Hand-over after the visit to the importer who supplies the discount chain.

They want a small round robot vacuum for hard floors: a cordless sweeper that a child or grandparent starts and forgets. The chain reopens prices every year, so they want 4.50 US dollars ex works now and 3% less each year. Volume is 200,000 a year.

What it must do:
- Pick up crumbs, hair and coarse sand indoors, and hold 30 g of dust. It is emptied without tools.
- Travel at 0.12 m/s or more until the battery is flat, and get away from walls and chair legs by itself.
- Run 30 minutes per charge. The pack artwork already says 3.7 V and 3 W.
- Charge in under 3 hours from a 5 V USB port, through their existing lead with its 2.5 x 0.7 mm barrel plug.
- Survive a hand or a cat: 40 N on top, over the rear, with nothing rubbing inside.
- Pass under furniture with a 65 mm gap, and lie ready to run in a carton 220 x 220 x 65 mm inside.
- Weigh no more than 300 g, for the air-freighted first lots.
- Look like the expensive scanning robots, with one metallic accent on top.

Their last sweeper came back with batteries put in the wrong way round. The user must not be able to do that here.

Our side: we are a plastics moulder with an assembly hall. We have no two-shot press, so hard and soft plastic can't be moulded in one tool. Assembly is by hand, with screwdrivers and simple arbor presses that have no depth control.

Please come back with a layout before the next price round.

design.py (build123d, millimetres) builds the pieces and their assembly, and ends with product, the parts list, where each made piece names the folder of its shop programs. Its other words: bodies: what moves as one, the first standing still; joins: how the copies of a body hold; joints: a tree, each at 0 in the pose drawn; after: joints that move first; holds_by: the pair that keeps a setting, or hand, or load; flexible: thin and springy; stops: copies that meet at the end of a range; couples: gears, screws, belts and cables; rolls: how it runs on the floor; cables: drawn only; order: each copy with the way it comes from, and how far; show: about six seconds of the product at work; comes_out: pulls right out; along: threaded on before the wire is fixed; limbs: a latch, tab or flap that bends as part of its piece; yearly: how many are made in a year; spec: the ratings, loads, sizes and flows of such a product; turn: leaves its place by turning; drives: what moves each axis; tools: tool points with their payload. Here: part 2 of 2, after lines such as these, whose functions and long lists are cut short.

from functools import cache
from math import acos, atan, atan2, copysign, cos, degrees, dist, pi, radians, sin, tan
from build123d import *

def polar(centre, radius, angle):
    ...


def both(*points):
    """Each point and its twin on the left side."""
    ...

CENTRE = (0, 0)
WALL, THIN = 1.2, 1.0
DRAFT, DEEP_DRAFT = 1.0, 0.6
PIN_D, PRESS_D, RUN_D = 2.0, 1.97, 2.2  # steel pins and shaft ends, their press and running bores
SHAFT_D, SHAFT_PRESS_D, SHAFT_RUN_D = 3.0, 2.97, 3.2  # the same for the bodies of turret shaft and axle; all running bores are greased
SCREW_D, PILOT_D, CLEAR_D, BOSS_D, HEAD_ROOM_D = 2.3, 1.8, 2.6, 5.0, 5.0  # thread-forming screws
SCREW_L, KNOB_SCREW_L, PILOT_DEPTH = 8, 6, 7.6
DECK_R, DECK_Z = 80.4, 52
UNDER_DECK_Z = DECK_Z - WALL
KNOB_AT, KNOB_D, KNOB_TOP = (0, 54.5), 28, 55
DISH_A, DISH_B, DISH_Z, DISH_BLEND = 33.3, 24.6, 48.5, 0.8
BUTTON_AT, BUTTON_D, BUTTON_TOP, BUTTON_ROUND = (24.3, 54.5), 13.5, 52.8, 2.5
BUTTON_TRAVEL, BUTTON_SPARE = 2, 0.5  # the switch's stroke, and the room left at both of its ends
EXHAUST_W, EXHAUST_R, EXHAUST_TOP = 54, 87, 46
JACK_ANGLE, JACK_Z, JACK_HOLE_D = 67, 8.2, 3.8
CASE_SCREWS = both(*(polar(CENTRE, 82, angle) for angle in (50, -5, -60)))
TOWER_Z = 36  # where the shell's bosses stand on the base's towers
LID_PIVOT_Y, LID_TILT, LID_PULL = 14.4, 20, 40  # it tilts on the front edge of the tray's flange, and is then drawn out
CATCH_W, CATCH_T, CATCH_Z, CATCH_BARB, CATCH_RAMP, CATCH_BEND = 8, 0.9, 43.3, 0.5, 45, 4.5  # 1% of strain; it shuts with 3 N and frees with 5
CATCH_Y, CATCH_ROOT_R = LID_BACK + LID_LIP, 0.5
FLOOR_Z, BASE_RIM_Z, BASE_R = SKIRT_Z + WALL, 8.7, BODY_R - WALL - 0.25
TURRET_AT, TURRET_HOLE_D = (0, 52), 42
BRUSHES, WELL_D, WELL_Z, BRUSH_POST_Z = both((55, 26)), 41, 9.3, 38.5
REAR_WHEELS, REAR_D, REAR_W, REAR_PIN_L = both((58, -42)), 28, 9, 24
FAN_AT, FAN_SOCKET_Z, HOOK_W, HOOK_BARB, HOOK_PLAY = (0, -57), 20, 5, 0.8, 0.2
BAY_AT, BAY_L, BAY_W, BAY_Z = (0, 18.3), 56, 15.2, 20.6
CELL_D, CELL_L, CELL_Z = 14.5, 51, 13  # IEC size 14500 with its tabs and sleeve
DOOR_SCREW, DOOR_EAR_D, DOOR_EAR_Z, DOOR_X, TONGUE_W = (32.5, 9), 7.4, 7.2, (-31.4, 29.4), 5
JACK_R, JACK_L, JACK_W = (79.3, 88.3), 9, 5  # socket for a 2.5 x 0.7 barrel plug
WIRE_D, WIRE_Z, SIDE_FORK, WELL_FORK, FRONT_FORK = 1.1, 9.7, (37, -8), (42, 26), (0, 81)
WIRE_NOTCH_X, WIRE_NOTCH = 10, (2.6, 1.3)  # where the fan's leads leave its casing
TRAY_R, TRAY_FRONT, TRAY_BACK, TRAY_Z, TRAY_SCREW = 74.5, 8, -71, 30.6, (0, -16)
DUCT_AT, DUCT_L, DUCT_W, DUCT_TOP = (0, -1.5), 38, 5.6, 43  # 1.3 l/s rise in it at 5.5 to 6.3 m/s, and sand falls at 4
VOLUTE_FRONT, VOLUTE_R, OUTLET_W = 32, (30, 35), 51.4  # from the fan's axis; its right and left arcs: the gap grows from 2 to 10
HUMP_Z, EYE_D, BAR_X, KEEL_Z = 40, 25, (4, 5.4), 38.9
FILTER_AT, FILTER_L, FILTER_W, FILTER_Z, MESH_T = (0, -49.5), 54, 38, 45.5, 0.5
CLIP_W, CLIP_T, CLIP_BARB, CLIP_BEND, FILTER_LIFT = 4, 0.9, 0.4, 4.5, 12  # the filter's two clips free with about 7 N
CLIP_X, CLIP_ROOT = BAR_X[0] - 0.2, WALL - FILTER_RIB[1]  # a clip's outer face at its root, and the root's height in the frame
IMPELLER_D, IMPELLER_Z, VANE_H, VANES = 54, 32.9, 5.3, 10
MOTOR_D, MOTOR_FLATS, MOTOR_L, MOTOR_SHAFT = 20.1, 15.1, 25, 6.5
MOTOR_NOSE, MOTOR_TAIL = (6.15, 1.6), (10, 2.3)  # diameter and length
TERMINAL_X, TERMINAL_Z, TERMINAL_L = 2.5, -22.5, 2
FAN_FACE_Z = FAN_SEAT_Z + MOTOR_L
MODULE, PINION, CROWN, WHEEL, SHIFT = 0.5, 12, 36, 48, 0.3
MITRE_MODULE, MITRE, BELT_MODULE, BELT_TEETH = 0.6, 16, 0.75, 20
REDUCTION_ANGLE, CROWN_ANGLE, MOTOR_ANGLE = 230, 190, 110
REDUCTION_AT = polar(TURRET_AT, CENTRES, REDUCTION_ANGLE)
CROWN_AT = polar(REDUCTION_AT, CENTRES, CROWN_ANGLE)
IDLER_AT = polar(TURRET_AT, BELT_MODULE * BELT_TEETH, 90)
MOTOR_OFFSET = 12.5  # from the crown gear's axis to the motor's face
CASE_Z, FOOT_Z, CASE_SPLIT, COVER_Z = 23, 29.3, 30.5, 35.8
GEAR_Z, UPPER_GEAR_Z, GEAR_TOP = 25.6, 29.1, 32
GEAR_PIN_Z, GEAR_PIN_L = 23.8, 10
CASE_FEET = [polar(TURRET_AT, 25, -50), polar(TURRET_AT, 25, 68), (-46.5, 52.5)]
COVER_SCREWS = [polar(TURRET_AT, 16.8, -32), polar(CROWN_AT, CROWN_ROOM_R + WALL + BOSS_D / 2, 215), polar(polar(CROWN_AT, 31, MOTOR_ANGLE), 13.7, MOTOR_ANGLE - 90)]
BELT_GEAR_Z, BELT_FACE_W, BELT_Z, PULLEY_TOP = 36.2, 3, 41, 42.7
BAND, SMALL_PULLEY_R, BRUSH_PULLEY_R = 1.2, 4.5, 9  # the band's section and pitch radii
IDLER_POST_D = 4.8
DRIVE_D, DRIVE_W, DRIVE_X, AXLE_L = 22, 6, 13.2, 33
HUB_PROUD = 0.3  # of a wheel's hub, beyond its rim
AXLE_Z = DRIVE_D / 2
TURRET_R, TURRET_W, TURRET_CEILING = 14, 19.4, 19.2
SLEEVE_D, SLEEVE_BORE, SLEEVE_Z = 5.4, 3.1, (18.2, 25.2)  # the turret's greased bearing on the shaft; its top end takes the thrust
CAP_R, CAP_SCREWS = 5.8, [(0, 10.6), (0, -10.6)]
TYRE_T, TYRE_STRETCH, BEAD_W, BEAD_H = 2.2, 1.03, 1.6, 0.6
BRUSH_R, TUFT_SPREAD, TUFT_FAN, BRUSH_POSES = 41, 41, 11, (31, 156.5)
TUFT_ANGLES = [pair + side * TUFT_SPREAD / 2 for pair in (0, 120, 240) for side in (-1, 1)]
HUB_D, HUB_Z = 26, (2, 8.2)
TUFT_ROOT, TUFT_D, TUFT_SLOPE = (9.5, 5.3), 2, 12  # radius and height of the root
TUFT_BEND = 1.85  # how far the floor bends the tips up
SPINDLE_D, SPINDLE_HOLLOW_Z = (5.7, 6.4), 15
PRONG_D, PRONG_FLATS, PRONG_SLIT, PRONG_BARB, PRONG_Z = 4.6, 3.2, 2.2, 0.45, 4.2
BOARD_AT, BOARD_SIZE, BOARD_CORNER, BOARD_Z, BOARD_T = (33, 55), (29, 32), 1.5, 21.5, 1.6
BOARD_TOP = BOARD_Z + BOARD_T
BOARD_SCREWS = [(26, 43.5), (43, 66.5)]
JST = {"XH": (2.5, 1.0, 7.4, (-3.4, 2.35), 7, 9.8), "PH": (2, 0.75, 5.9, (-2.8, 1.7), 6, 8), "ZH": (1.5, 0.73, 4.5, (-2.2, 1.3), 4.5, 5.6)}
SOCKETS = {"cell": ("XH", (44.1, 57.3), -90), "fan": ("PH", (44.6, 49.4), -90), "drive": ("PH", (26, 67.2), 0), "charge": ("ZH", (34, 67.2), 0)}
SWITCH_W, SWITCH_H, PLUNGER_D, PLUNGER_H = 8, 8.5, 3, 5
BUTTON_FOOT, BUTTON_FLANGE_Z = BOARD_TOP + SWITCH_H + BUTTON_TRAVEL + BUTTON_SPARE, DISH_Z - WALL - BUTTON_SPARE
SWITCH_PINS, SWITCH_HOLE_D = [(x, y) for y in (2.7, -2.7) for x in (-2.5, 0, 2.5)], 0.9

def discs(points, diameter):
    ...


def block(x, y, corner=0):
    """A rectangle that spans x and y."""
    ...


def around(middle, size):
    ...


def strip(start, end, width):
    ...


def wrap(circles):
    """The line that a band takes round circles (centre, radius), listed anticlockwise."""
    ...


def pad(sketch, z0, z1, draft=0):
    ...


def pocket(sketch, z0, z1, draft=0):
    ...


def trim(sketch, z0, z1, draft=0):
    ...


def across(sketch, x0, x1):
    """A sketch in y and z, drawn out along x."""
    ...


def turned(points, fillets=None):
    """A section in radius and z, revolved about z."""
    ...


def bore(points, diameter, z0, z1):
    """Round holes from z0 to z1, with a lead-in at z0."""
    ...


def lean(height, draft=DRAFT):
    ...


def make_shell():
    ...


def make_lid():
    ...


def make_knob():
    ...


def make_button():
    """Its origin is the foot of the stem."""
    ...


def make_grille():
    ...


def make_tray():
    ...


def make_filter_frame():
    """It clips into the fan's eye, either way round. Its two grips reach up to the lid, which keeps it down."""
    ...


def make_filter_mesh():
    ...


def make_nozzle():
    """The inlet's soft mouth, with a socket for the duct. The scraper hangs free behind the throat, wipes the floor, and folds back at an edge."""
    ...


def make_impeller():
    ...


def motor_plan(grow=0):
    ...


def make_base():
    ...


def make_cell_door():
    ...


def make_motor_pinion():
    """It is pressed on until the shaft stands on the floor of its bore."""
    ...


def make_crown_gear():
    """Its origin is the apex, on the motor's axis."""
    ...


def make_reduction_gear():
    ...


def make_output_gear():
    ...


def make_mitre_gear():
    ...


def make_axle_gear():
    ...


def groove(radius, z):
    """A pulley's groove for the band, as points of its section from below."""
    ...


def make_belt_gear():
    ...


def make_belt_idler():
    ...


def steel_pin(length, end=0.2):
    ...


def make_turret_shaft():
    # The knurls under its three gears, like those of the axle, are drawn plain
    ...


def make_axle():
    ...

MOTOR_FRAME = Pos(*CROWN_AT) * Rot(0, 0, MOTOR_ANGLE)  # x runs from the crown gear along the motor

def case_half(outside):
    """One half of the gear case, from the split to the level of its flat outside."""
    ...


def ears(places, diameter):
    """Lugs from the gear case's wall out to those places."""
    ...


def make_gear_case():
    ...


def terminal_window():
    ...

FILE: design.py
@cache
def make_gear_cover():
    seat = GEAR_TOP + 0.2
    with BuildPart() as cover:
        add(case_half(COVER_Z))
        pad(ears(COVER_SCREWS, BOSS_D), CASE_SPLIT, CASE_SPLIT + WALL)
        pocket(discs(COVER_SCREWS, CLEAR_D), CASE_SPLIT, CASE_SPLIT + WALL)
        pocket(terminal_window(), CASE_SPLIT + MOTOR_FLATS / 2, BELT_Z)
        pad(discs([REDUCTION_AT, CROWN_AT], 4.4) + discs([TURRET_AT], SHAFT_RUN_D + 2 * WALL), COVER_Z - WALL, seat)
        pad(discs([TURRET_AT, IDLER_AT], IDLER_POST_D + 2.4), COVER_Z, BELT_GEAR_Z - 0.1)
        pad(discs([IDLER_AT], IDLER_POST_D), BELT_GEAR_Z - 0.1, PULLEY_TOP + 0.2, DEEP_DRAFT)
        bore([IDLER_AT], PILOT_D, PULLEY_TOP + 0.2, COVER_Z - WALL)
        bore([TURRET_AT], SHAFT_RUN_D, seat, BELT_GEAR_Z)
        bore([REDUCTION_AT, CROWN_AT], PIN_D + 0.05, seat, GEAR_PIN_Z + GEAR_PIN_L + 0.2)
    return cover.part


def turret_plan(grow=0):
    with BuildSketch() as sketch:
        Circle(TURRET_R + grow)
        Rectangle(TURRET_W + 2 * grow, 3 * TURRET_R, mode=Mode.INTERSECT)
        fillet(sketch.vertices(), 2 + grow)
    return sketch.sketch


def axle_bore():
    add(across(discs([CENTRE], SHAFT_RUN_D), -TURRET_W, TURRET_W), mode=Mode.SUBTRACT)


@cache
def make_turret():
    """Its origin is the middle of the axle."""
    ceiling, low, top = (z - AXLE_Z for z in (TURRET_CEILING, *SLEEVE_Z))
    with BuildSketch() as room:
        add(turret_plan(-WALL))
        for x, y in CAP_SCREWS:
            add(discs([(x, y)], BOSS_D - 0.4), mode=Mode.SUBTRACT)
            add(strip((x, y), (x, 2 * y), BOSS_D - 0.4), mode=Mode.SUBTRACT)
    with BuildPart() as turret:
        pad(turret_plan(), 0, ceiling + WALL, DRAFT)
        pocket(room.sketch, 0, ceiling, DRAFT)
        pad(discs([CENTRE], SLEEVE_D), top, ceiling + WALL, -DRAFT)
        pad(discs([CENTRE], SLEEVE_D), low, ceiling, -DRAFT)
        bore([CENTRE], SLEEVE_BORE, top, low)
        bore(CAP_SCREWS, PILOT_D, 0, ceiling)
        axle_bore()
    return turret.part


@cache
def make_turret_cap():
    r = CAP_R
    with BuildPart() as hollow:
        add(across(discs([CENTRE], 2 * r), -TURRET_W, TURRET_W))
        trim(turret_plan(-WALL), 0, -2 * r, DRAFT)
    with BuildPart() as cap:
        add(across(discs([CENTRE], 2 * (r + WALL)), -TURRET_W, TURRET_W))
        pad(discs([CENTRE], 4 * TURRET_R), 0, -WALL)
        trim(turret_plan(), 0, -2 * r, DRAFT)
        add(hollow.part, mode=Mode.SUBTRACT)
        pad(discs(both((TURRET_W / 2 - WALL - 0.95, 8), (TURRET_W / 2 - WALL - 0.95, -8)), 1.6), 0, WALL, 5)  # locating pegs
        pocket(discs(CAP_SCREWS, CLEAR_D), 0, -WALL)
        axle_bore()
    return cap.part


# ---------------------------------------------------------------- wheels

def rim_line(diameter, width):
    """The rim with its bead, from one side to the other."""
    r = diameter / 2 - TYRE_T
    half = [(r - lean(width / 2), -width / 2), (r, -BEAD_W / 2), (r + BEAD_H, -BEAD_W / 2 + 0.2)]
    return half + [(x, -z) for x, z in reversed(half)]


def wheel(diameter, width, hole):
    inner, hub, end = diameter / 2 - TYRE_T - THIN, 2.2, width / 2 + HUB_PROUD
    side = [(0, -end), (hub, -end), (hub + lean(end), -WALL / 2), (inner - lean(width / 2), -WALL / 2), (inner, -width / 2)]
    with BuildPart() as part:
        add(turned(side + rim_line(diameter, width) + [(x, -z) for x, z in reversed(side)]))
        bore([CENTRE], hole, -end, 0)
        bore([CENTRE], hole, end, 0)
    return part.part


def tyre(diameter, width, treads):
    r = diameter / 2
    section = [(x / TYRE_STRETCH, z) for x, z in rim_line(diameter, width)] + [(r, width / 2), (r, -width / 2)]
    with BuildPart() as part:
        add(turned(section, {6: 1, 7: 1}))
        for side in (1, -1):  # tread grooves on both sides of a running band
            with PolarLocations(r, treads, start_angle=side * 90 / treads):
                pocket(block(around(0, 1.2), around(0, 1)), side * 0.6, side * width)
    return part.part


@cache
def make_drive_wheel():
    return wheel(DRIVE_D, DRIVE_W, PRESS_D)


@cache
def make_drive_tyre():
    return tyre(DRIVE_D, DRIVE_W, 24)


@cache
def make_rear_wheel():
    return wheel(REAR_D, REAR_W, RUN_D)


@cache
def make_rear_tyre():
    return tyre(REAR_D, REAR_W, 28)


# ---------------------------------------------------------------- brushes

@cache
def make_brush_pulley():
    """Pulley and spindle in one, ending in two barbed prongs.."""
    low, high = (d / 2 for d in SPINDLE_D)
    prong, under, rim = PRONG_D / 2, 2 * BELT_Z - PULLEY_TOP, BRUSH_PULLEY_R + 1
    section = [(0, PRONG_Z - 1.8), (prong - 0.3, PRONG_Z - 1.8), (prong + PRONG_BARB, PRONG_Z - 0.5), (prong + PRONG_BARB, PRONG_Z - 0.25), (prong, PRONG_Z), (prong, HUB_Z[1]),
               (low, HUB_Z[1]), (high, BRUSH_POST_Z), (high + 1.2, BRUSH_POST_Z), (high + 1.2, under), (rim, under),
               *groove(BRUSH_PULLEY_R, BELT_Z), (rim, PULLEY_TOP), (0, PULLEY_TOP)]
    with BuildSketch() as windows:
        Circle(BRUSH_PULLEY_R - BAND / 2 - WALL)
        Circle(high + 0.2, mode=Mode.SUBTRACT)
        with PolarLocations(0, 2, angular_range=180):
            Rectangle(2 * rim, 0.9, mode=Mode.SUBTRACT)
    with BuildPart() as pulley:
        add(turned(section))
        pocket(windows.sketch, PULLEY_TOP, under + WALL)
        pocket(discs([CENTRE], 2 * (high - WALL)), PULLEY_TOP, SPINDLE_HOLLOW_Z, DRAFT)
        for side in (1, -1):
            pocket(block(around(0, 2 * low), (side * PRONG_FLATS / 2, side * 2 * low)), 0, HUB_Z[1])
        pocket(block(around(0, PRONG_SLIT), around(0, 4 * low)), PRONG_Z - 2, 13.5, DEEP_DRAFT)
    return pulley.part


def tuft_place(angle):
    """A tuft's root in the hub; z runs out along the tuft."""
    return Rot(0, 0, angle) * Pos(TUFT_ROOT[0], 0, TUFT_ROOT[1]) * Rot(0, 90 + TUFT_SLOPE, 0)


def hub_socket():
    with BuildSketch() as sketch:
        Circle(PRONG_D / 2 + 0.08)
        Rectangle(2 * PRONG_D, PRONG_FLATS + 0.15, mode=Mode.INTERSECT)
    return sketch.sketch


@cache
def hub_blank():
    """The brush hub as moulded, before its tuft holes are drilled.."""
    r, (low, top) = HUB_D / 2, HUB_Z
    with BuildPart() as hub:
        add(turned([(0, PRONG_Z), (3.8, PRONG_Z), (4, low), (r - lean(6), low), (r, top), (r - WALL, top), (r - WALL - lean(5), low + WALL),
                    (5.2, low + WALL), (5, PRONG_Z + WALL), (3.7, PRONG_Z + WALL), (3.6, top), (0, top)], {3: 1}))
        with PolarLocations(0, 3):
            for angle in TUFT_ANGLES[:2]:
                pad(strip(polar(CENTRE, TUFT_ROOT[0] - WALL, angle), polar(CENTRE, r - 0.9, angle), TUFT_D + 2), low + WALL, TUFT_ROOT[1] + 2.2, DRAFT)
        pocket(hub_socket(), PRONG_Z, top, -DEEP_DRAFT)
    return hub.part


@cache
def make_brush_hub():
    with BuildPart() as hub:
        add(hub_blank())
        with Locations(*map(tuft_place, TUFT_ANGLES)):
            pocket(discs([CENTRE], TUFT_D), 0, HUB_D / 2)
    return hub.part


@cache
def make_tuft():
    """A bundle of nylon bristles that fans out from its root."""
    # Some sixty bristles of 0.2 are drawn as eleven strands
    neck, sheaf = HUB_D / 2 - TUFT_ROOT[0] + 0.3, 11
    length, count, bristle = (BRUSH_R - TUFT_ROOT[0] - TUFT_BEND * sin(radians(TUFT_SLOPE))) / cos(radians(TUFT_SLOPE)), 11, 0.62
    with BuildPart() as tuft:
        Cylinder(TUFT_D / 2 + 0.05, neck, align=(Align.CENTER, Align.CENTER, Align.MIN))
        with BuildSketch(Plane.XY.offset(neck)):
            RectangleRounded(1.3, 1.4, 0.5)
        with BuildSketch(Plane.XY.offset(sheaf)):
            RectangleRounded(1.5, 5.2, 0.3)
        loft(ruled=True)
        for k in range(count):
            spread, layer = k / (count - 1) - 0.5, 0.32 if k % 2 else -0.32
            start, end = Vector(layer, 4.2 * spread, sheaf - 0.3), Vector(0.3 * layer - TUFT_BEND, TUFT_FAN * spread, length - 1.6 * spread ** 2)
            add(Solid.make_cylinder(bristle / 2, (end - start).length, Plane(start, z_dir=end - start)))
    return tuft.part


def band(driver, brush):
    with BuildPart() as part:
        line = lambda grow: wrap([(driver, SMALL_PULLEY_R + grow), (brush, BRUSH_PULLEY_R + grow)])
        pad(line(BAND / 2) - line(-BAND / 2), -BAND / 2, BAND / 2)
    return part.part


def make_right_band():
    return band(TURRET_AT, BRUSHES[0])


def make_left_band():
    return band(IDLER_AT, BRUSHES[1])


# ---------------------------------------------------------------- electrics and bought parts

def on_board(x, y):
    return (x - BOARD_AT[0], y - BOARD_AT[1])


def socket_pins(name):
    """Plus, then minus."""
    series, at, turn = SOCKETS[name]
    return [polar(at, side * JST[series][0] / 2, turn) for side in (-1, 1)]


@cache
def make_board():
    with BuildPart() as board:
        pad(block(*(around(0, size) for size in BOARD_SIZE), BOARD_CORNER), 0, BOARD_T)
        pocket(discs([on_board(*p) for p in BOARD_SCREWS], CLEAR_D + 0.1), 0, BOARD_T)
        for name, (series, _, _) in SOCKETS.items():
            pocket(discs([on_board(*p) for p in socket_pins(name)], JST[series][1]), 0, BOARD_T)
        pocket(discs([on_board(BUTTON_AT[0] + x, BUTTON_AT[1] + y) for x, y in SWITCH_PINS], SWITCH_HOLE_D), 0, BOARD_T)
    return board.part


def make_socket(series):
    pitch, hole, length, (back, front), height, _ = JST[series]
    with BuildPart() as socket:
        pad(block(around(0, length), (back, front)), 0, height)
        pocket(block(around(0, length - 1.1), (back + 0.55, front - 0.55)), height, 1.5)
        pocket(block(around(0, 1.2), (0, front + 1)), height, 1.5)  # keyway
        pad(discs(both((pitch / 2, 0)), hole - 0.1), 0, -3.4)
    return socket.part


def make_plug(series):
    _, _, length, (back, front), height, mated = JST[series]
    with BuildPart() as plug:
        pad(block(around(0, length - 1.08), (back + 0.54, front - 0.54)), 1.5, height)
        pad(block(around(0, 1), (0, front)), 2, height)  # key
        pad(block(around(0, length - 0.1), (back, front)), height, mated)
    return plug.part


def make_switch():
    with BuildPart() as switch:
        pad(block(around(0, SWITCH_W), around(0, SWITCH_W), 0.3), 0, SWITCH_H)
        pocket(block(around(0, 4.1), around(0, 4.1)), SWITCH_H, 1.5)
        pad(discs(SWITCH_PINS, 0.7), 0, -3.4)
    return switch.part


def make_switch_plunger():
    with BuildPart() as plunger:
        pad(block(around(0, 4), around(0, 4)), 1.5 + BUTTON_TRAVEL, SWITCH_H)
        pad(discs([CENTRE], PLUNGER_D), SWITCH_H, SWITCH_H + PLUNGER_H)
    return plunger.part


def make_charging_socket():
    """Its mouth faces +x, and its origin is the middle of its back."""
    height = 2 * (JACK_Z - FLOOR_Z)
    with BuildPart() as jack:
        pad(block((0, JACK_L), around(0, JACK_W)), -height / 2, height / 2)
        add(across(discs([CENTRE], 2.8) - discs([CENTRE], 0.65), 2, JACK_L), mode=Mode.SUBTRACT)
        for side in (1, -1):
            pad(block((0.8, 2.2), around(side * 1.3, 0.4)), height / 2, height / 2 + 2)
    return jack.part


def make_motor():
    """The shaft points along +z from the front face at z = 0; the terminals stand on the +y flat."""
    with BuildPart() as motor:
        pad(motor_plan(), -MOTOR_L, 0)
        chamfer(motor.faces().sort_by(Axis.Z)[0].edges() + motor.faces().sort_by(Axis.Z)[-1].edges(), 0.4)
        pad(discs([CENTRE], MOTOR_NOSE[0]), 0, MOTOR_NOSE[1])
        pad(discs([CENTRE], MOTOR_TAIL[0]), -MOTOR_L, -MOTOR_L - MOTOR_TAIL[1])
        for side in (1, -1):
            pad(block(around(side * TERMINAL_X, 0.4), (MOTOR_FLATS / 2 - 1, MOTOR_FLATS / 2 + TERMINAL_L)), *around(TERMINAL_Z, 1.6))
        pocket(discs([CENTRE], PIN_D + 0.04), MOTOR_NOSE[1], -MOTOR_L - 1)
        pocket(discs([CENTRE], 13), -2, -MOTOR_L + 5)
    return motor.part


def make_rotor():
    # The straight knurl on the shaft's end is drawn plain
    with BuildPart() as rotor:
        pad(discs([CENTRE], PIN_D), -MOTOR_L - 0.9, MOTOR_SHAFT)
        chamfer(rotor.faces().sort_by(Axis.Z)[-1].edges(), 0.2)
        pad(discs([CENTRE], 12.4), -2.1, -MOTOR_L + 5.1)
    return rotor.part


def make_cell():
    """It comes sleeved, with its two leads welded on and ending in the cell's plug, so it can't be connected backward."""
    with BuildPart() as cell:
        Cylinder(CELL_D / 2, CELL_L, align=(Align.CENTER, Align.CENTER, Align.MIN))
        fillet(cell.edges().filter_by(GeomType.CIRCLE), 0.8)
    return cell.part


def make_screw(length):
    r = SCREW_D / 2
    with BuildPart() as screw:
        add(turned([(0, -length), (0.25, -length), (r, 1.84 - length), (r, 0), (2.2, 0), (2.2, 1.1), (1.45, 1.9), (0, 1.9)]))
        for size in ((2.4, 0.6), (0.6, 2.4)):
            pocket(block(*(around(0, s) for s in size)), 1.9, 0.7)
    return screw.part


def make_washer():
    with BuildPart() as washer:
        pad(discs([CENTRE], 6) - discs([CENTRE], 2.7), 0, 0.5)
    return washer.part


# ---------------------------------------------------------------- assembly

def meshed(turn, teeth, toward, mate):
    """How far a gear is turned to mesh with one that stands at that turn, and sees it in that direction."""
    return toward + 180 + 180 / mate - (turn - toward) * teeth / mate


REDUCTION_TURN = meshed(0, WHEEL, REDUCTION_ANGLE, PINION)
CROWN_TURN = meshed(REDUCTION_TURN, WHEEL, CROWN_ANGLE, PINION)
PINION_TURN = 180 / PINION - (CROWN_TURN - MOTOR_ANGLE) * CROWN / PINION
IDLER_TURN = meshed(0, BELT_TEETH, 90, BELT_TEETH)
MOTOR_APEX = MOTOR_FRAME * Pos(0, 0, CASE_SPLIT) * Rot(0, -90, 0)
DRIVE_MOTOR = MOTOR_APEX * Pos(0, 0, -MOTOR_OFFSET) * Rot(0, 0, -90)
FAN_MOTOR = Pos(*FAN_AT, FAN_FACE_Z)
TURRET = Pos(*TURRET_AT, AXLE_Z)
JACK = Rot(0, 0, JACK_ANGLE) * Pos(JACK_R[0], 0, JACK_Z)
ALONG_X, FLIP = Rot(0, 90, 0), Rot(180, 0, 0)
HEADERS = {name: Pos(*at, BOARD_TOP) * Rot(0, 0, turn) for name, (_, at, turn) in SOCKETS.items()}
BRUSH_PLACES = [Pos(*at) * Rot(0, 0, pose) for at, pose in zip(BRUSHES, BRUSH_POSES)]

if __name__ == "__main__":
    screw, knob_screw = make_screw(SCREW_L), make_screw(KNOB_SCREW_L)
    motor, rotor, socket, plug = make_motor(), make_rotor(), make_socket("PH"), make_plug("PH")

    gear_pin, wheel_pin = steel_pin(GEAR_PIN_L), steel_pin(REAR_PIN_L)
    assembly = Compound(children=[
        Location() * make_base(),  # Base-1
        Location() * make_shell(),  # Shell-1
        Location() * make_tray(),  # Tray-1
        Location() * make_lid(),  # Lid-1
        Location() * make_grille(),  # Grille-1
        Pos(*KNOB_AT, DISH_Z) * make_knob(),  # Knob-1
        Pos(*BUTTON_AT, BUTTON_FOOT) * make_button(),  # Button-1
        Pos(*FILTER_AT, FILTER_Z) * make_filter_frame(),  # Filter frame-1
        Pos(*FILTER_AT, FILTER_Z + WALL) * make_filter_mesh(),  # Filter mesh-1
        Location() * make_nozzle(),  # Nozzle-1
        FAN_MOTOR * motor,  # Fan motor-1
        FAN_MOTOR * rotor,  # Fan rotor-1
        Pos(*FAN_AT, IMPELLER_Z) * make_impeller(),  # Impeller-1
        Location() * make_gear_case(),  # Gear case-1
        Location() * make_gear_cover(),  # Gear cover-1
        DRIVE_MOTOR * motor,  # Drive motor-1
        DRIVE_MOTOR * rotor,  # Drive rotor-1
        MOTOR_APEX * Rot(0, 0, PINION_TURN) * make_motor_pinion(),  # Motor pinion-1
        Pos(*CROWN_AT, CASE_SPLIT) * Rot(0, 0, CROWN_TURN) * make_crown_gear(),  # Crown gear-1
        Pos(*REDUCTION_AT, GEAR_Z) * Rot(0, 0, REDUCTION_TURN) * make_reduction_gear(),  # Reduction gear-1
        Pos(*TURRET_AT, GEAR_Z) * make_output_gear(),  # Output gear-1
        *[Pos(*at, GEAR_PIN_Z) * gear_pin for at in (REDUCTION_AT, CROWN_AT)],  # Gear pin
        Pos(*TURRET_AT) * make_turret_shaft(),  # Turret shaft-1
        TURRET * FLIP * make_mitre_gear(),  # Mitre gear-1
        TURRET * Rot(0, -90, 0) * Rot(0, 0, 180 / MITRE) * make_axle_gear(),  # Axle gear-1
        TURRET * make_turret(),  # Turret-1
        TURRET * make_turret_cap(),  # Turret cap-1
        TURRET * ALONG_X * make_axle(),  # Axle-1
        *[TURRET * Pos(x, y) * ALONG_X * make_drive_wheel() for x, y in both((DRIVE_X, 0))],  # Drive wheel
        *[TURRET * Pos(x, y) * ALONG_X * make_drive_tyre() for x, y in both((DRIVE_X, 0))],  # Drive tyre
        Pos(*TURRET_AT, BELT_GEAR_Z) * make_belt_gear(),  # Belt gear-1
        Pos(*IDLER_AT, BELT_GEAR_Z) * Rot(0, 0, IDLER_TURN) * make_belt_idler(),  # Belt idler-1
        Pos(*IDLER_AT, PULLEY_TOP + 0.2) * make_washer(),  # Washer-1
        Pos(0, 0, BELT_Z) * make_right_band(),  # Right band-1
        Pos(0, 0, BELT_Z) * make_left_band(),  # Left band-1
        *[place * make_brush_pulley() for place in BRUSH_PLACES],  # Brush pulley
        *[place * make_brush_hub() for place in BRUSH_PLACES],  # Brush hub
        *[place * tuft_place(angle) * make_tuft() for place in BRUSH_PLACES for angle in TUFT_ANGLES],  # Tuft
        *[Pos(*at, REAR_D / 2) * ALONG_X * make_rear_wheel() for at in REAR_WHEELS],  # Rear wheel
        *[Pos(*at, REAR_D / 2) * ALONG_X * make_rear_tyre() for at in REAR_WHEELS],  # Rear tyre
        *[Pos(*at, REAR_D / 2) * ALONG_X * Pos(0, 0, -REAR_PIN_L / 2) * wheel_pin for at in REAR_WHEELS],  # Wheel pin
        Pos(*BAY_AT, CELL_Z) * ALONG_X * Pos(0, 0, -CELL_L / 2) * make_cell(),  # Cell-1
        Location() * make_cell_door(),  # Cell door-1
        Pos(*BOARD_AT, BOARD_Z) * make_board(),  # Board-1
        Pos(*BUTTON_AT, BOARD_TOP) * make_switch(),  # Switch-1
        Pos(*BUTTON_AT, BOARD_TOP) * make_switch_plunger(),  # Switch plunger-1
        *[HEADERS[name] * socket for name in ("fan", "drive")],  # Socket
        *[HEADERS[name] * plug for name in ("fan", "drive")],  # Plug
        HEADERS["cell"] * make_socket("XH"),  # Cell header-1
        HEADERS["cell"] * make_plug("XH"),  # Cell plug-1
        HEADERS["charge"] * make_socket("ZH"),  # Charge header-1
        HEADERS["charge"] * make_plug("ZH"),  # Charge plug-1
        JACK * make_charging_socket(),  # Charging socket-1
        *[Pos(*at, CASE_SPLIT + WALL) * screw for at in COVER_SCREWS],  # Screw
        *[TURRET * Pos(*at, -WALL) * FLIP * screw for at in CAP_SCREWS],  # Screw
        Pos(*IDLER_AT, PULLEY_TOP + 0.7) * screw,  # Screw-6
        *[Pos(*at, CASE_SPLIT) * screw for at in CASE_FEET],  # Screw
        *[Pos(*at, BOARD_TOP) * screw for at in BOARD_SCREWS],  # Screw
        Pos(*TRAY_SCREW, TRAY_Z + THIN) * screw,  # Screw-12
        Pos(*DOOR_SCREW, DOOR_EAR_Z - WALL) * FLIP * screw,  # Screw-13
        *[Pos(*at, TOWER_Z - WALL) * FLIP * screw for at in CASE_SCREWS],  # Screw
        Pos(*KNOB_AT, DISH_Z - WALL) * FLIP * knob_screw,  # Knob screw-1
    ])


def copies(name, first, last):
    return [f"{name}-{k}" for k in range(first, last + 1)]


def lead(colour, *corners):
    """A wire through those corners, bent round each of them."""
    points, through = [Vector(c) for c in corners], []
    ways = [(b - a).normalized() for a, b in zip(points, points[1:])]
    for k, point in enumerate(points):
        before, after = ways[max(k - 1, 0)], ways[min(k, len(ways) - 1)]
        cut = 3.3 * WIRE_D * tan(radians(before.get_angle(after)) / 2)
        for place, way in [(point - before * cut, before), (point + after * cut, after)][:2 if 0 < k < len(ways) else 1]:
            through.append(["frame", [round(v, 2) for v in place], [round(v, 3) for v in way]])
    return {"d": WIRE_D, "finish": f"{colour} plastic", "through": through}


def into_plug(name, pole, height=5):
    """The last two corners of a wire: over its plug, and down into it."""
    series, _, turn = SOCKETS[name]
    at, top = polar(socket_pins(name)[pole], 0.5, turn - 90), BOARD_TOP + JST[series][-1]
    return (*at, top + height), (*at, top)


def under_band(name, pole, side, level):
    """A wire's way through the fork on the brush well, far under the band, and up beside the board into its plug."""
    x, z, over = WELL_FORK[0] + 0.6 * side, WELL_Z + WALL + level, into_plug(name, pole, 4)
    outside, y = BOARD_AT[0] + BOARD_SIZE[0] / 2 + 4, over[0][1]
    return (x, WELL_FORK[1] + 6, z), (outside, y, z), (outside, y, over[0][2]), *over


def terminal(motor, side, out=0):
    return tuple((motor * Pos(side * TERMINAL_X, MOTOR_FLATS / 2 + TERMINAL_L + out, TERMINAL_Z)).position)


def fan_lead(colour, side, pole):
    (x, y), dx = SIDE_FORK, 0.6 * side
    notch, wall, high = WIRE_NOTCH_X + dx, FAN_AT[1] + VOLUTE_FRONT, TRAY_Z - WIRE_NOTCH[1] / 2
    return lead(colour, terminal(FAN_MOTOR, side), terminal(FAN_MOTOR, side, 5 + 0.3 * side), (notch, wall - 9, high), (notch, wall + 4, high), (notch + 8, wall + 5 - dx, WIRE_Z),
                (x + dx, y - 9 - dx, WIRE_Z), (x + dx, y + 6, WIRE_Z), (WELL_FORK[0] + dx, 6, WELL_Z + WALL + 2), *under_band("fan", pole, side, 2))


def drive_lead(colour, side, pole):
    (x, y), high, over = FRONT_FORK, BELT_Z + 4, into_plug("drive", pole, 6)[0]
    y -= 0.6 * side
    return lead(colour, terminal(DRIVE_MOTOR, side), (*terminal(DRIVE_MOTOR, side)[:2], high), (x - 20, y, high), (x - 18, y, WIRE_Z), (x + 16, y, WIRE_Z),
                (x + 18, y, over[2]), *into_plug("drive", pole, 6))


def charge_lead(colour, side, pole):
    tab = tuple((JACK * Pos(1.5, side * 1.3, JACK_Z - FLOOR_Z + 2)).position)
    return lead(colour, tab, (*tab[:2], into_plug("charge", pole)[0][2]), *into_plug("charge", pole))


def cell_lead(colour, side, pole):
    """Its loop over the bay is slack enough to draw the cell out."""
    y, high = BAY_AT[1] - 0.6 * side, BAY_Z + 9
    return lead(colour, (CELL_L / 2, y, CELL_Z + 5), (BAY_L / 2 - 1, y, BAY_Z + 1), (BAY_L / 2 - 1, y, high), (WELL_FORK[0] - 5, y - 8, high),
                (WELL_FORK[0] + 0.6 * side, y - 8, WELL_Z + WALL + 4), *under_band("cell", pole, side, 4))


def put(names, way=None, travel=None, **more):
    return {"put": [names] if isinstance(names, str) else names, **({"from": way, "travel": travel} if way else {}), **more}


def group(name, *steps):
    return {"group": name, "steps": list(steps)}


def made(name, material, finish, **more):
    return {name: {"folder": name.lower().replace(" ", "_"), "material": material, "finish": finish, **more}}


def hinge(name, at, axis, on="frame", **more):
    return {"name": name, "type": "hinge", "on": on, "moves": name, "at": list(at), "axis": axis, **more}


UP, DOWN, RIGHT, LEFT, BACK = [0, 0, 1], [0, 0, -1], [1, 0, 0], [-1, 0, 0], [0, -1, 0]
LID_PIVOT, LID_WAY = [0, LID_PIVOT_Y, UNDER_DECK_Z], [0, *polar(CENTRE, 1, 180 - LID_TILT)]
MOTOR_WAY = [*polar(CENTRE, 1, MOTOR_ANGLE), 0]
BLACK, WHITE, POM = "#1b1b1c plastic", "white plastic", "acetal (POM)"
DRIVE_MOTOR_NAME, FAN_MOTOR_NAME = "brushed DC motor 130, 3.7 V 1.2 W, 7700 rpm, knurled shaft", "brushed DC motor 130, 3.7 V 1.8 W, 9000 rpm, knurled shaft"
SWITCH_NAME = "latching push switch 8 x 8, DPDT, 30 V 1 A a pole, with return spring"
DRIVE_UNIT = ["Drive motor-1", "Drive rotor-1"]
SIDES = ("right", "left")
SOCKET_COPIES, PLUG_COPIES = ([*copies(motors, 1, 2), f"Cell {other}-1", f"Charge {other}-1"] for motors, other in (("Socket", "header"), ("Plug", "plug")))
LID_OPEN, CLIPS_OPEN = {"catch": CATCH_BEND, "lid.turn": LID_TILT}, {f"{side} clip": CLIP_BEND for side in SIDES}

product = {
    "name": "Mini sweeping robot",
    "yearly": 200000,
    "pieces": {
        **made("Base", "ABS", BLACK), **made("Shell", "ABS", "#141415 plastic"), **made("Tray", "ABS", BLACK), **made("Lid", "ABS", "#202021 plastic"),
        **made("Grille", "ABS", "#0c0c0c plastic"), **made("Knob", "ABS", "#f3b98d paint"), **made("Button", "PC", "#f6d375 plastic"),
        **made("Filter frame", "ABS", BLACK), **made("Filter mesh", "fabric", "white fabric"), **made("Nozzle", "TPE", "light grey rubber"),
        **made("Impeller", "ABS", WHITE), **made("Gear case", POM, BLACK), **made("Gear cover", POM, BLACK),
        **made("Motor pinion", POM, WHITE), **made("Crown gear", POM, WHITE), **made("Reduction gear", POM, WHITE), **made("Output gear", POM, WHITE),
        **made("Mitre gear", POM, WHITE), **made("Axle gear", POM, WHITE), **made("Belt gear", POM, WHITE), **made("Belt idler", POM, WHITE),
        **made("Turret shaft", "cold-heading steel C10C", "nickel"), **made("Axle", "cold-heading steel C10C", "nickel"),
        **made("Turret", "ABS", BLACK), **made("Turret cap", "ABS", BLACK),
        **made("Drive wheel", "ABS", BLACK), **made("Drive tyre", "rubber NR", "black rubber"),
        **made("Rear wheel", "ABS", BLACK), **made("Rear tyre", "rubber NR", "black rubber"),
        **made("Brush pulley", POM, WHITE), **made("Brush hub", "PP", BLACK),
        **made("Cell door", "ABS", BLACK), **made("Board", "FR4", "green plastic"),
        "Drive motor": {"bought": DRIVE_MOTOR_NAME, "finish": "zinc steel", "grams": 9},
        "Drive rotor": {"bought": DRIVE_MOTOR_NAME, "finish": "steel", "grams": 5},
        "Fan motor": {"bought": FAN_MOTOR_NAME, "finish": "zinc steel", "grams": 9},
        "Fan rotor": {"bought": FAN_MOTOR_NAME, "finish": "steel", "grams": 5},
        "Cell": {"bought": "lithium-ion cell 14500, 3.7 V 400 mAh, sleeved, with leads", "finish": "#b565c9 plastic", "grams": 15},
        "Right band": {"bought": "rubber drive belt 1.2 square, 48 across, stretched 7%", "material": "rubber NR", "finish": "orange rubber", "grams": 0.3},
        "Left band": {"bought": "rubber drive belt 1.2 square, 53 across, stretched 7%", "material": "rubber NR", "finish": "orange rubber", "grams": 0.3},
        "Tuft": {"bought": "tuft of nylon bristles, 32 long", "material": "PA6", "finish": "black plastic", "grams": 0.1, "flexible": True},
        "Switch": {"bought": SWITCH_NAME, "finish": "grey plastic", "grams": 0.7},
        "Switch plunger": {"bought": SWITCH_NAME, "finish": "white plastic", "grams": 0.1},
        "Socket": {"bought": "JST PH header B2B-PH-K, 2 poles, 2 A", "material": "PA6", "finish": WHITE, "grams": 0.1},
        "Plug": {"bought": "JST PH plug PHR-2 with crimp contacts, 2 A", "material": "PA6", "finish": WHITE, "grams": 0.1},
        "Cell header": {"bought": "JST XH header B2B-XH-A, 2 poles, 3 A", "material": "PA6", "finish": WHITE, "grams": 0.2},
        "Cell plug": {"bought": "JST XH plug XHP-2 with crimp contacts, 3 A", "material": "PA6", "finish": WHITE, "grams": 0.2},
        "Charge header": {"bought": "JST ZH header B2B-ZR, 2 poles, 1 A", "material": "PA6", "finish": WHITE, "grams": 0.1},
        "Charge plug": {"bought": "JST ZH plug ZHR-2 with crimp contacts, 1 A", "material": "PA6", "finish": WHITE, "grams": 0.1},
        "Charging socket": {"bought": "DC jack 2.5 x 0.7, 5 V 0.5 A", "finish": "black plastic", "grams": 0.6},
        "Gear pin": {"bought": f"ISO2338 2x{GEAR_PIN_L}"},
        "Wheel pin": {"bought": f"ISO2338 2x{REAR_PIN_L}"},
        "Washer": {"bought": "ISO7089 M2.5"},
        "Screw": {"bought": f"TAPPING {SCREW_D}x{SCREW_L}"},
        "Knob screw": {"bought": f"TAPPING {SCREW_D}x{KNOB_SCREW_L}"},
    },
    "bodies": {
        "frame": ["Base-1"],
        "turret": ["Turret-1", "Turret cap-1", "Screw-4", "Screw-5"],
        "axle": ["Axle-1", "Axle gear-1", *copies("Drive wheel", 1, 2), *copies("Drive tyre", 1, 2)],
        "shaft": ["Turret shaft-1", "Mitre gear-1", "Output gear-1", "Belt gear-1"],
        "reduction gear": ["Reduction gear-1"],
        "crown gear": ["Crown gear-1"],
        "drive rotor": ["Drive rotor-1", "Motor pinion-1"],
        "belt idler": ["Belt idler-1"],
        **{f"{side} brush": [f"Brush pulley-{k + 1}", f"Brush hub-{k + 1}", *copies("Tuft", 6 * k + 1, 6 * k + 6)] for k, side in enumerate(SIDES)},
        **{f"{side} wheel": [f"Rear wheel-{k + 1}", f"Rear tyre-{k + 1}"] for k, side in enumerate(SIDES)},
        "impeller": ["Impeller-1", "Fan rotor-1"],
        "lid": ["Lid-1"],
        "filter": ["Filter frame-1", "Filter mesh-1"],
        "button": ["Button-1", "Switch plunger-1"],
    },
    "joins": [
        ["Motor pinion-1", "Drive rotor-1", "press"], ["Impeller-1", "Fan rotor-1", "press"], ["Fan motor-1", "Base-1", "snap"],
        *[[gear, "Turret shaft-1", "press"] for gear in ("Mitre gear-1", "Output gear-1", "Belt gear-1")],
        *[[part, "Axle-1", "press"] for part in ("Axle gear-1", "Drive wheel-1", "Drive wheel-2")],
        *[[f"{kind} tyre-{k}", f"{kind} wheel-{k}", "press"] for kind in ("Drive", "Rear") for k in (1, 2)],  # stretched over the rim's bead
        *[[pin, "Base-1", "snap"] for pin in copies("Wheel pin", 1, 2)],
        *[[f"Brush hub-{k}", f"Brush pulley-{k}", "snap"] for k in (1, 2)],
        *[[f"Tuft-{k + 1}", f"Brush hub-{k // 6 + 1}", "press"] for k in range(12)],  # each is driven in on a wire anchor
        ["Filter mesh-1", "Filter frame-1", "glue"], ["Button-1", "Switch plunger-1", "rests"],
        *[[part, "Board-1", "solder"] for part in ("Switch-1", *SOCKET_COPIES)],
        *[[*pair, "press"] for pair in zip(PLUG_COPIES, SOCKET_COPIES)],  # their contacts and a friction lock hold them
    ],
    "joints": [
        # The turret swivels on the shaft. While the robot rolls it stays behind, and the mitre gears turn the axle; when the wheels are blocked it goes round with the shaft.
        hinge("shaft", (*TURRET_AT, CASE_SPLIT), UP),
        hinge("turret", (*TURRET_AT, TURRET_CEILING + 2), UP, on="shaft"),
        hinge("axle", (*TURRET_AT, AXLE_Z), LEFT, on="turret"),
        hinge("reduction gear", (*REDUCTION_AT, UPPER_GEAR_Z), UP),
        hinge("crown gear", (*CROWN_AT, UPPER_GEAR_Z), UP),
        hinge("drive rotor", DRIVE_MOTOR.position, MOTOR_WAY),
        hinge("belt idler", (*IDLER_AT, BELT_Z), UP),
        *[hinge(f"{side} brush", (*at, BAY_Z), UP) for side, at in zip(SIDES, BRUSHES)],
        *[hinge(f"{side} wheel", (*at, REAR_D / 2), LEFT) for side, at in zip(SIDES, REAR_WHEELS)],
        hinge("impeller", FAN_MOTOR.position, UP),
        {"name": "lid", "type": "turn-slide", "on": "frame", "moves": "lid", "at": LID_PIVOT, "axis": LID_WAY, "about": LEFT, "range": {"turn": [0, LID_TILT], "slide": [0, LID_PULL]},
         "comes_out": True, "after": LID_OPEN, "holds_by": "hand"},
        {"name": "filter", "type": "slide", "on": "frame", "moves": "filter", "at": [*FILTER_AT, FILTER_Z], "axis": UP, "range": [0, FILTER_LIFT], "comes_out": True,
         "after": {**LID_OPEN, **CLIPS_OPEN}, "holds_by": ["Filter frame-1", "Tray-1"]},
        {"name": "button", "type": "slide", "on": "frame", "moves": "button", "at": [*BUTTON_AT, BOARD_TOP + SWITCH_H], "axis": DOWN, "range": [0, BUTTON_TRAVEL], "holds_by": ["Switch plunger-1", "Switch-1"]},
    ],
    "limbs": [{"name": "catch", "of": "Lid-1", "box": [[-CATCH_W, -DECK_R, CATCH_Z - 3], [CATCH_W, CATCH_Y + 1.5, UNDER_DECK_Z - CATCH_ROOT_R]],
               "at": [0, CATCH_Y + CATCH_T / 2, UNDER_DECK_Z - CATCH_ROOT_R], "axis": RIGHT, "range": [0, CATCH_BEND]},
              *[{"name": f"{side} clip", "of": "Filter frame-1", "box": [[way * CLIP_X - 2, -CLIP_W, KEEL_Z - FILTER_Z - 2], [way * CLIP_X + 2, CLIP_W, CLIP_ROOT - 0.1]],
                 "at": [way * (CLIP_X - CLIP_T / 2), FILTER_AT[1], FILTER_Z + CLIP_ROOT - 0.1], "axis": [0, way, 0], "range": [0, CLIP_BEND]} for side, way in zip(SIDES, (1, -1))]],
    "stops": [{"joint": "lid.turn", "at": 0, "between": ["Lid-1", "Tray-1"]}],  # the button's travel ends inside the switch
    "couples": [
        {"follows": "axle", "drive": "turret", "ratio": -1, "between": ["Axle gear-1", "Mitre gear-1"]},
        {"follows": "reduction gear", "drive": "shaft", "ratio": -WHEEL / PINION, "between": ["Reduction gear-1", "Output gear-1"]},
        {"follows": "crown gear", "drive": "reduction gear", "ratio": -WHEEL / PINION, "between": ["Crown gear-1", "Reduction gear-1"]},
        {"follows": "drive rotor", "drive": "crown gear", "ratio": CROWN / PINION, "between": ["Motor pinion-1", "Crown gear-1"]},
        {"follows": "belt idler", "drive": "shaft", "ratio": -1, "between": ["Belt idler-1", "Belt gear-1"]},
        {"follows": "right brush", "drive": "shaft", "between": ["Brush pulley-1", "Belt gear-1"], "belt": "Right band-1"},
        {"follows": "left brush", "drive": "belt idler", "between": ["Brush pulley-2", "Belt idler-1"], "belt": "Left band-1"},
    ],
    "rolls": {"along": [0, 1, 0], "wheels": [["axle", "Drive tyre-1", "Drive tyre-2"], ["right wheel", "Rear tyre-1"], ["left wheel", "Rear tyre-2"]], "driven_by": "axle"},
    # The one drive of the shaft also turns turret, axle and both brushes.
    # The drive motor gives 0.55 mN m, and 2.4 stalled; 48 to 1 at 70% makes 18 and 80 mN m at 160 rpm, which is 0.18 m/s.
    "drives": [
        {"joint": "shaft", "by": DRIVE_UNIT, "rated": 0.018, "peak": 0.08, "speed": 960},
        {"joint": "impeller", "by": ["Fan motor-1", "Fan rotor-1"], "rated": 0.001, "peak": 0.0035, "speed": 54000},
    ],
    "tools": [{"on": "Tray-1", "at": [*TRAY_SCREW, TRAY_Z + THIN], "payload_kg": 0.03}],
    # Rails: the cell, 3.7 V and 0.8 A (1.9 A for half a second at the start), by its lead to the cell header, through a 1.1 A resettable fuse and the protection MOSFETs (3.8 A);
    #   the charging socket, 5 V and 0.2 A from USB, to the charge header and the charger.
    # The latching switch, both poles in parallel, feeds the blue lamp, and each motor through a resettable fuse of its own that trips when it stalls:
    #   the fan motor (Socket-1) runs on 0.5 A and stalls at 1.3; its fuse holds 0.6 and trips at 1.2;
    #   the drive motor (Socket-2) runs on 0.3 A and stalls at 0.8; its fuse holds 0.35 and trips at 0.7.
    # A second press stops both motors. There are no brakes, encoders, sensors or floor lamp. All wires are 26 AWG, good for 2 A.
    "cables": [
        cell_lead("red", -1, 0), cell_lead("green", 1, 1),
        fan_lead("red", -1, 0), fan_lead("green", 1, 1),
        drive_lead("red", 1, 0), drive_lead("green", -1, 1),
        charge_lead("red", 1, 0), charge_lead("green", -1, 1),
    ],
    "order": [
        group("motor", put(DRIVE_UNIT), put("Motor pinion-1", [-v for v in MOTOR_WAY], 8)),
        group("shaft", put("Turret shaft-1"), put("Output gear-1", DOWN, 20)),
        *[group(f"drive wheel {k}", put(f"Drive wheel-{k}"), put(f"Drive tyre-{k}", RIGHT, 10)) for k in (1, 2)],
        group("axle", put("Axle-1"), put("Axle gear-1", RIGHT, 16), put("@drive wheel 1", RIGHT, 10), put("@drive wheel 2", LEFT, 10)),
        group("drive unit", put("Gear case-1"), put(copies("Gear pin", 1, 2), UP, 10), put("@shaft", UP, 20), put("Crown gear-1", UP, 12), put("Reduction gear-1", UP, 20),
              put("@motor", UP, 22), put("Gear cover-1", UP, 15), put(copies("Screw", 1, 3), UP, 18),
              put("Belt gear-1", UP, 10), put("Turret-1", DOWN, 14), put("Mitre gear-1", DOWN, 12),  # each gear is pressed on with the shaft's other end on the anvil
              put("@axle", DOWN, 15), put("Turret cap-1", DOWN, 15), put(copies("Screw", 4, 5), DOWN, 15),
              put("Belt idler-1", UP, 10), put("Washer-1", UP, 5), put("Screw-6", UP, 10)),
        *[group(f"rear wheel {k}", put(f"Rear wheel-{k}"), put(f"Rear tyre-{k}", RIGHT, 12), put(f"Wheel pin-{k}", RIGHT, 20)) for k in (1, 2)],
        group("fan", put(["Fan motor-1", "Fan rotor-1"]), put("Impeller-1", UP, 10)),
        group("board", put("Board-1"), put(["Switch-1", "Switch plunger-1"], UP, 8), put(SOCKET_COPIES, UP, 8)),
        group("filter", put("Filter frame-1"), put("Filter mesh-1", UP, 6)),
        group("shell", put("Shell-1"), put("Knob-1", UP, 8), put("Knob screw-1", DOWN, 50)),
        *[group(f"brush {k + 1}", put(f"Brush hub-{k + 1}"),
                *[put(f"Tuft-{6 * k + n + 1}", list(Plane(place * tuft_place(angle)).z_dir), 6) for n, angle in enumerate(TUFT_ANGLES)]) for k, place in enumerate(BRUSH_PLACES)],
        put("Base-1"), put("@rear wheel 1", DOWN, 28), put("@rear wheel 2", DOWN, 28), put("Cell-1", DOWN, 24),
        put("Cell door-1", path=[[1.6, 0, -0.25], [0, 0, -10]], turn={"at": [DOOR_X[0], BAY_AT[1], FLOOR_Z], "axis": [0, 1, 0], "angle": 8}), put("Screw-13", DOWN, 14),
        put("@drive unit", UP, 42), put(copies("Screw", 7, 9), UP, 30), put("@fan", UP, 40),
        put("Charging socket-1", UP, 40), put("@board", UP, 30), put(copies("Screw", 10, 11), UP, 40), put(PLUG_COPIES, UP, 30), put(copies("Brush pulley", 1, 2), UP, 45),
        put(["Right band-1", "Left band-1"], in_place="wound"),  # they are stretched over their pulleys, above the finished wiring
        put("Button-1", UP, 20),
        put("Nozzle-1", UP, 55), put("Tray-1", UP, 50), put("Screw-12", UP, 30), put("Grille-1", BACK, 22),
        put("@shell", UP, 55), put(copies("Screw", 14, 19), DOWN, 45), put("@filter", UP, 14), put("Lid-1", LID_WAY, LID_PULL, turn={"at": LID_PIVOT, "axis": LEFT, "angle": LID_TILT}),
        put("@brush 1", DOWN, 10), put("@brush 2", DOWN, 10),
    ],
    "show": [
        {"move": {"button": BUTTON_TRAVEL}, "seconds": 0.2},
        {"move": {"button": 0.7 * BUTTON_TRAVEL}, "seconds": 0.1},  # latched on
        {"move": {"shaft": 1080, "turret": -1080, "impeller": 5400}, "seconds": 2.1, "steady": True},
        {"move": {"shaft": 1440, "impeller": 7200}, "seconds": 0.9, "steady": True},
        {"move": {"shaft": 2160, "turret": -1800, "impeller": 10800}, "seconds": 1.4, "steady": True},
        {"move": {"button": BUTTON_TRAVEL}, "seconds": 0.1},
        {"move": {"button": 0}, "seconds": 0.2},
        {"move": {"catch": CATCH_BEND}, "seconds": 0.2},
        {"move": {"lid.turn": LID_TILT}, "seconds": 0.5},
        {"move": {"lid.slide": LID_PULL}, "seconds": 0.6},
        {"move": CLIPS_OPEN, "seconds": 0.1},
        {"move": {"filter": FILTER_LIFT}, "seconds": 0.4},
    ],
    "spec": {"size": [193, 180, 54], "grams": 250, "volts": 3.7, "watts": 3, "run_hours": 0.5,
             "loads": [{"on": "Tray-1", "newtons": 40, "way": DOWN, "at": [0, TRAY_BACK - THIN / 2, UNDER_DECK_Z]}],  # a hand or a cat on the lid, over the fan
             "flows": [{"of": "air", "bar": 0.003, "in": [*DUCT_AT, FLOOR_Z], "out": [0, -EXHAUST_R - 2, IMPELLER_Z + 3], "bore": 2}]},
}
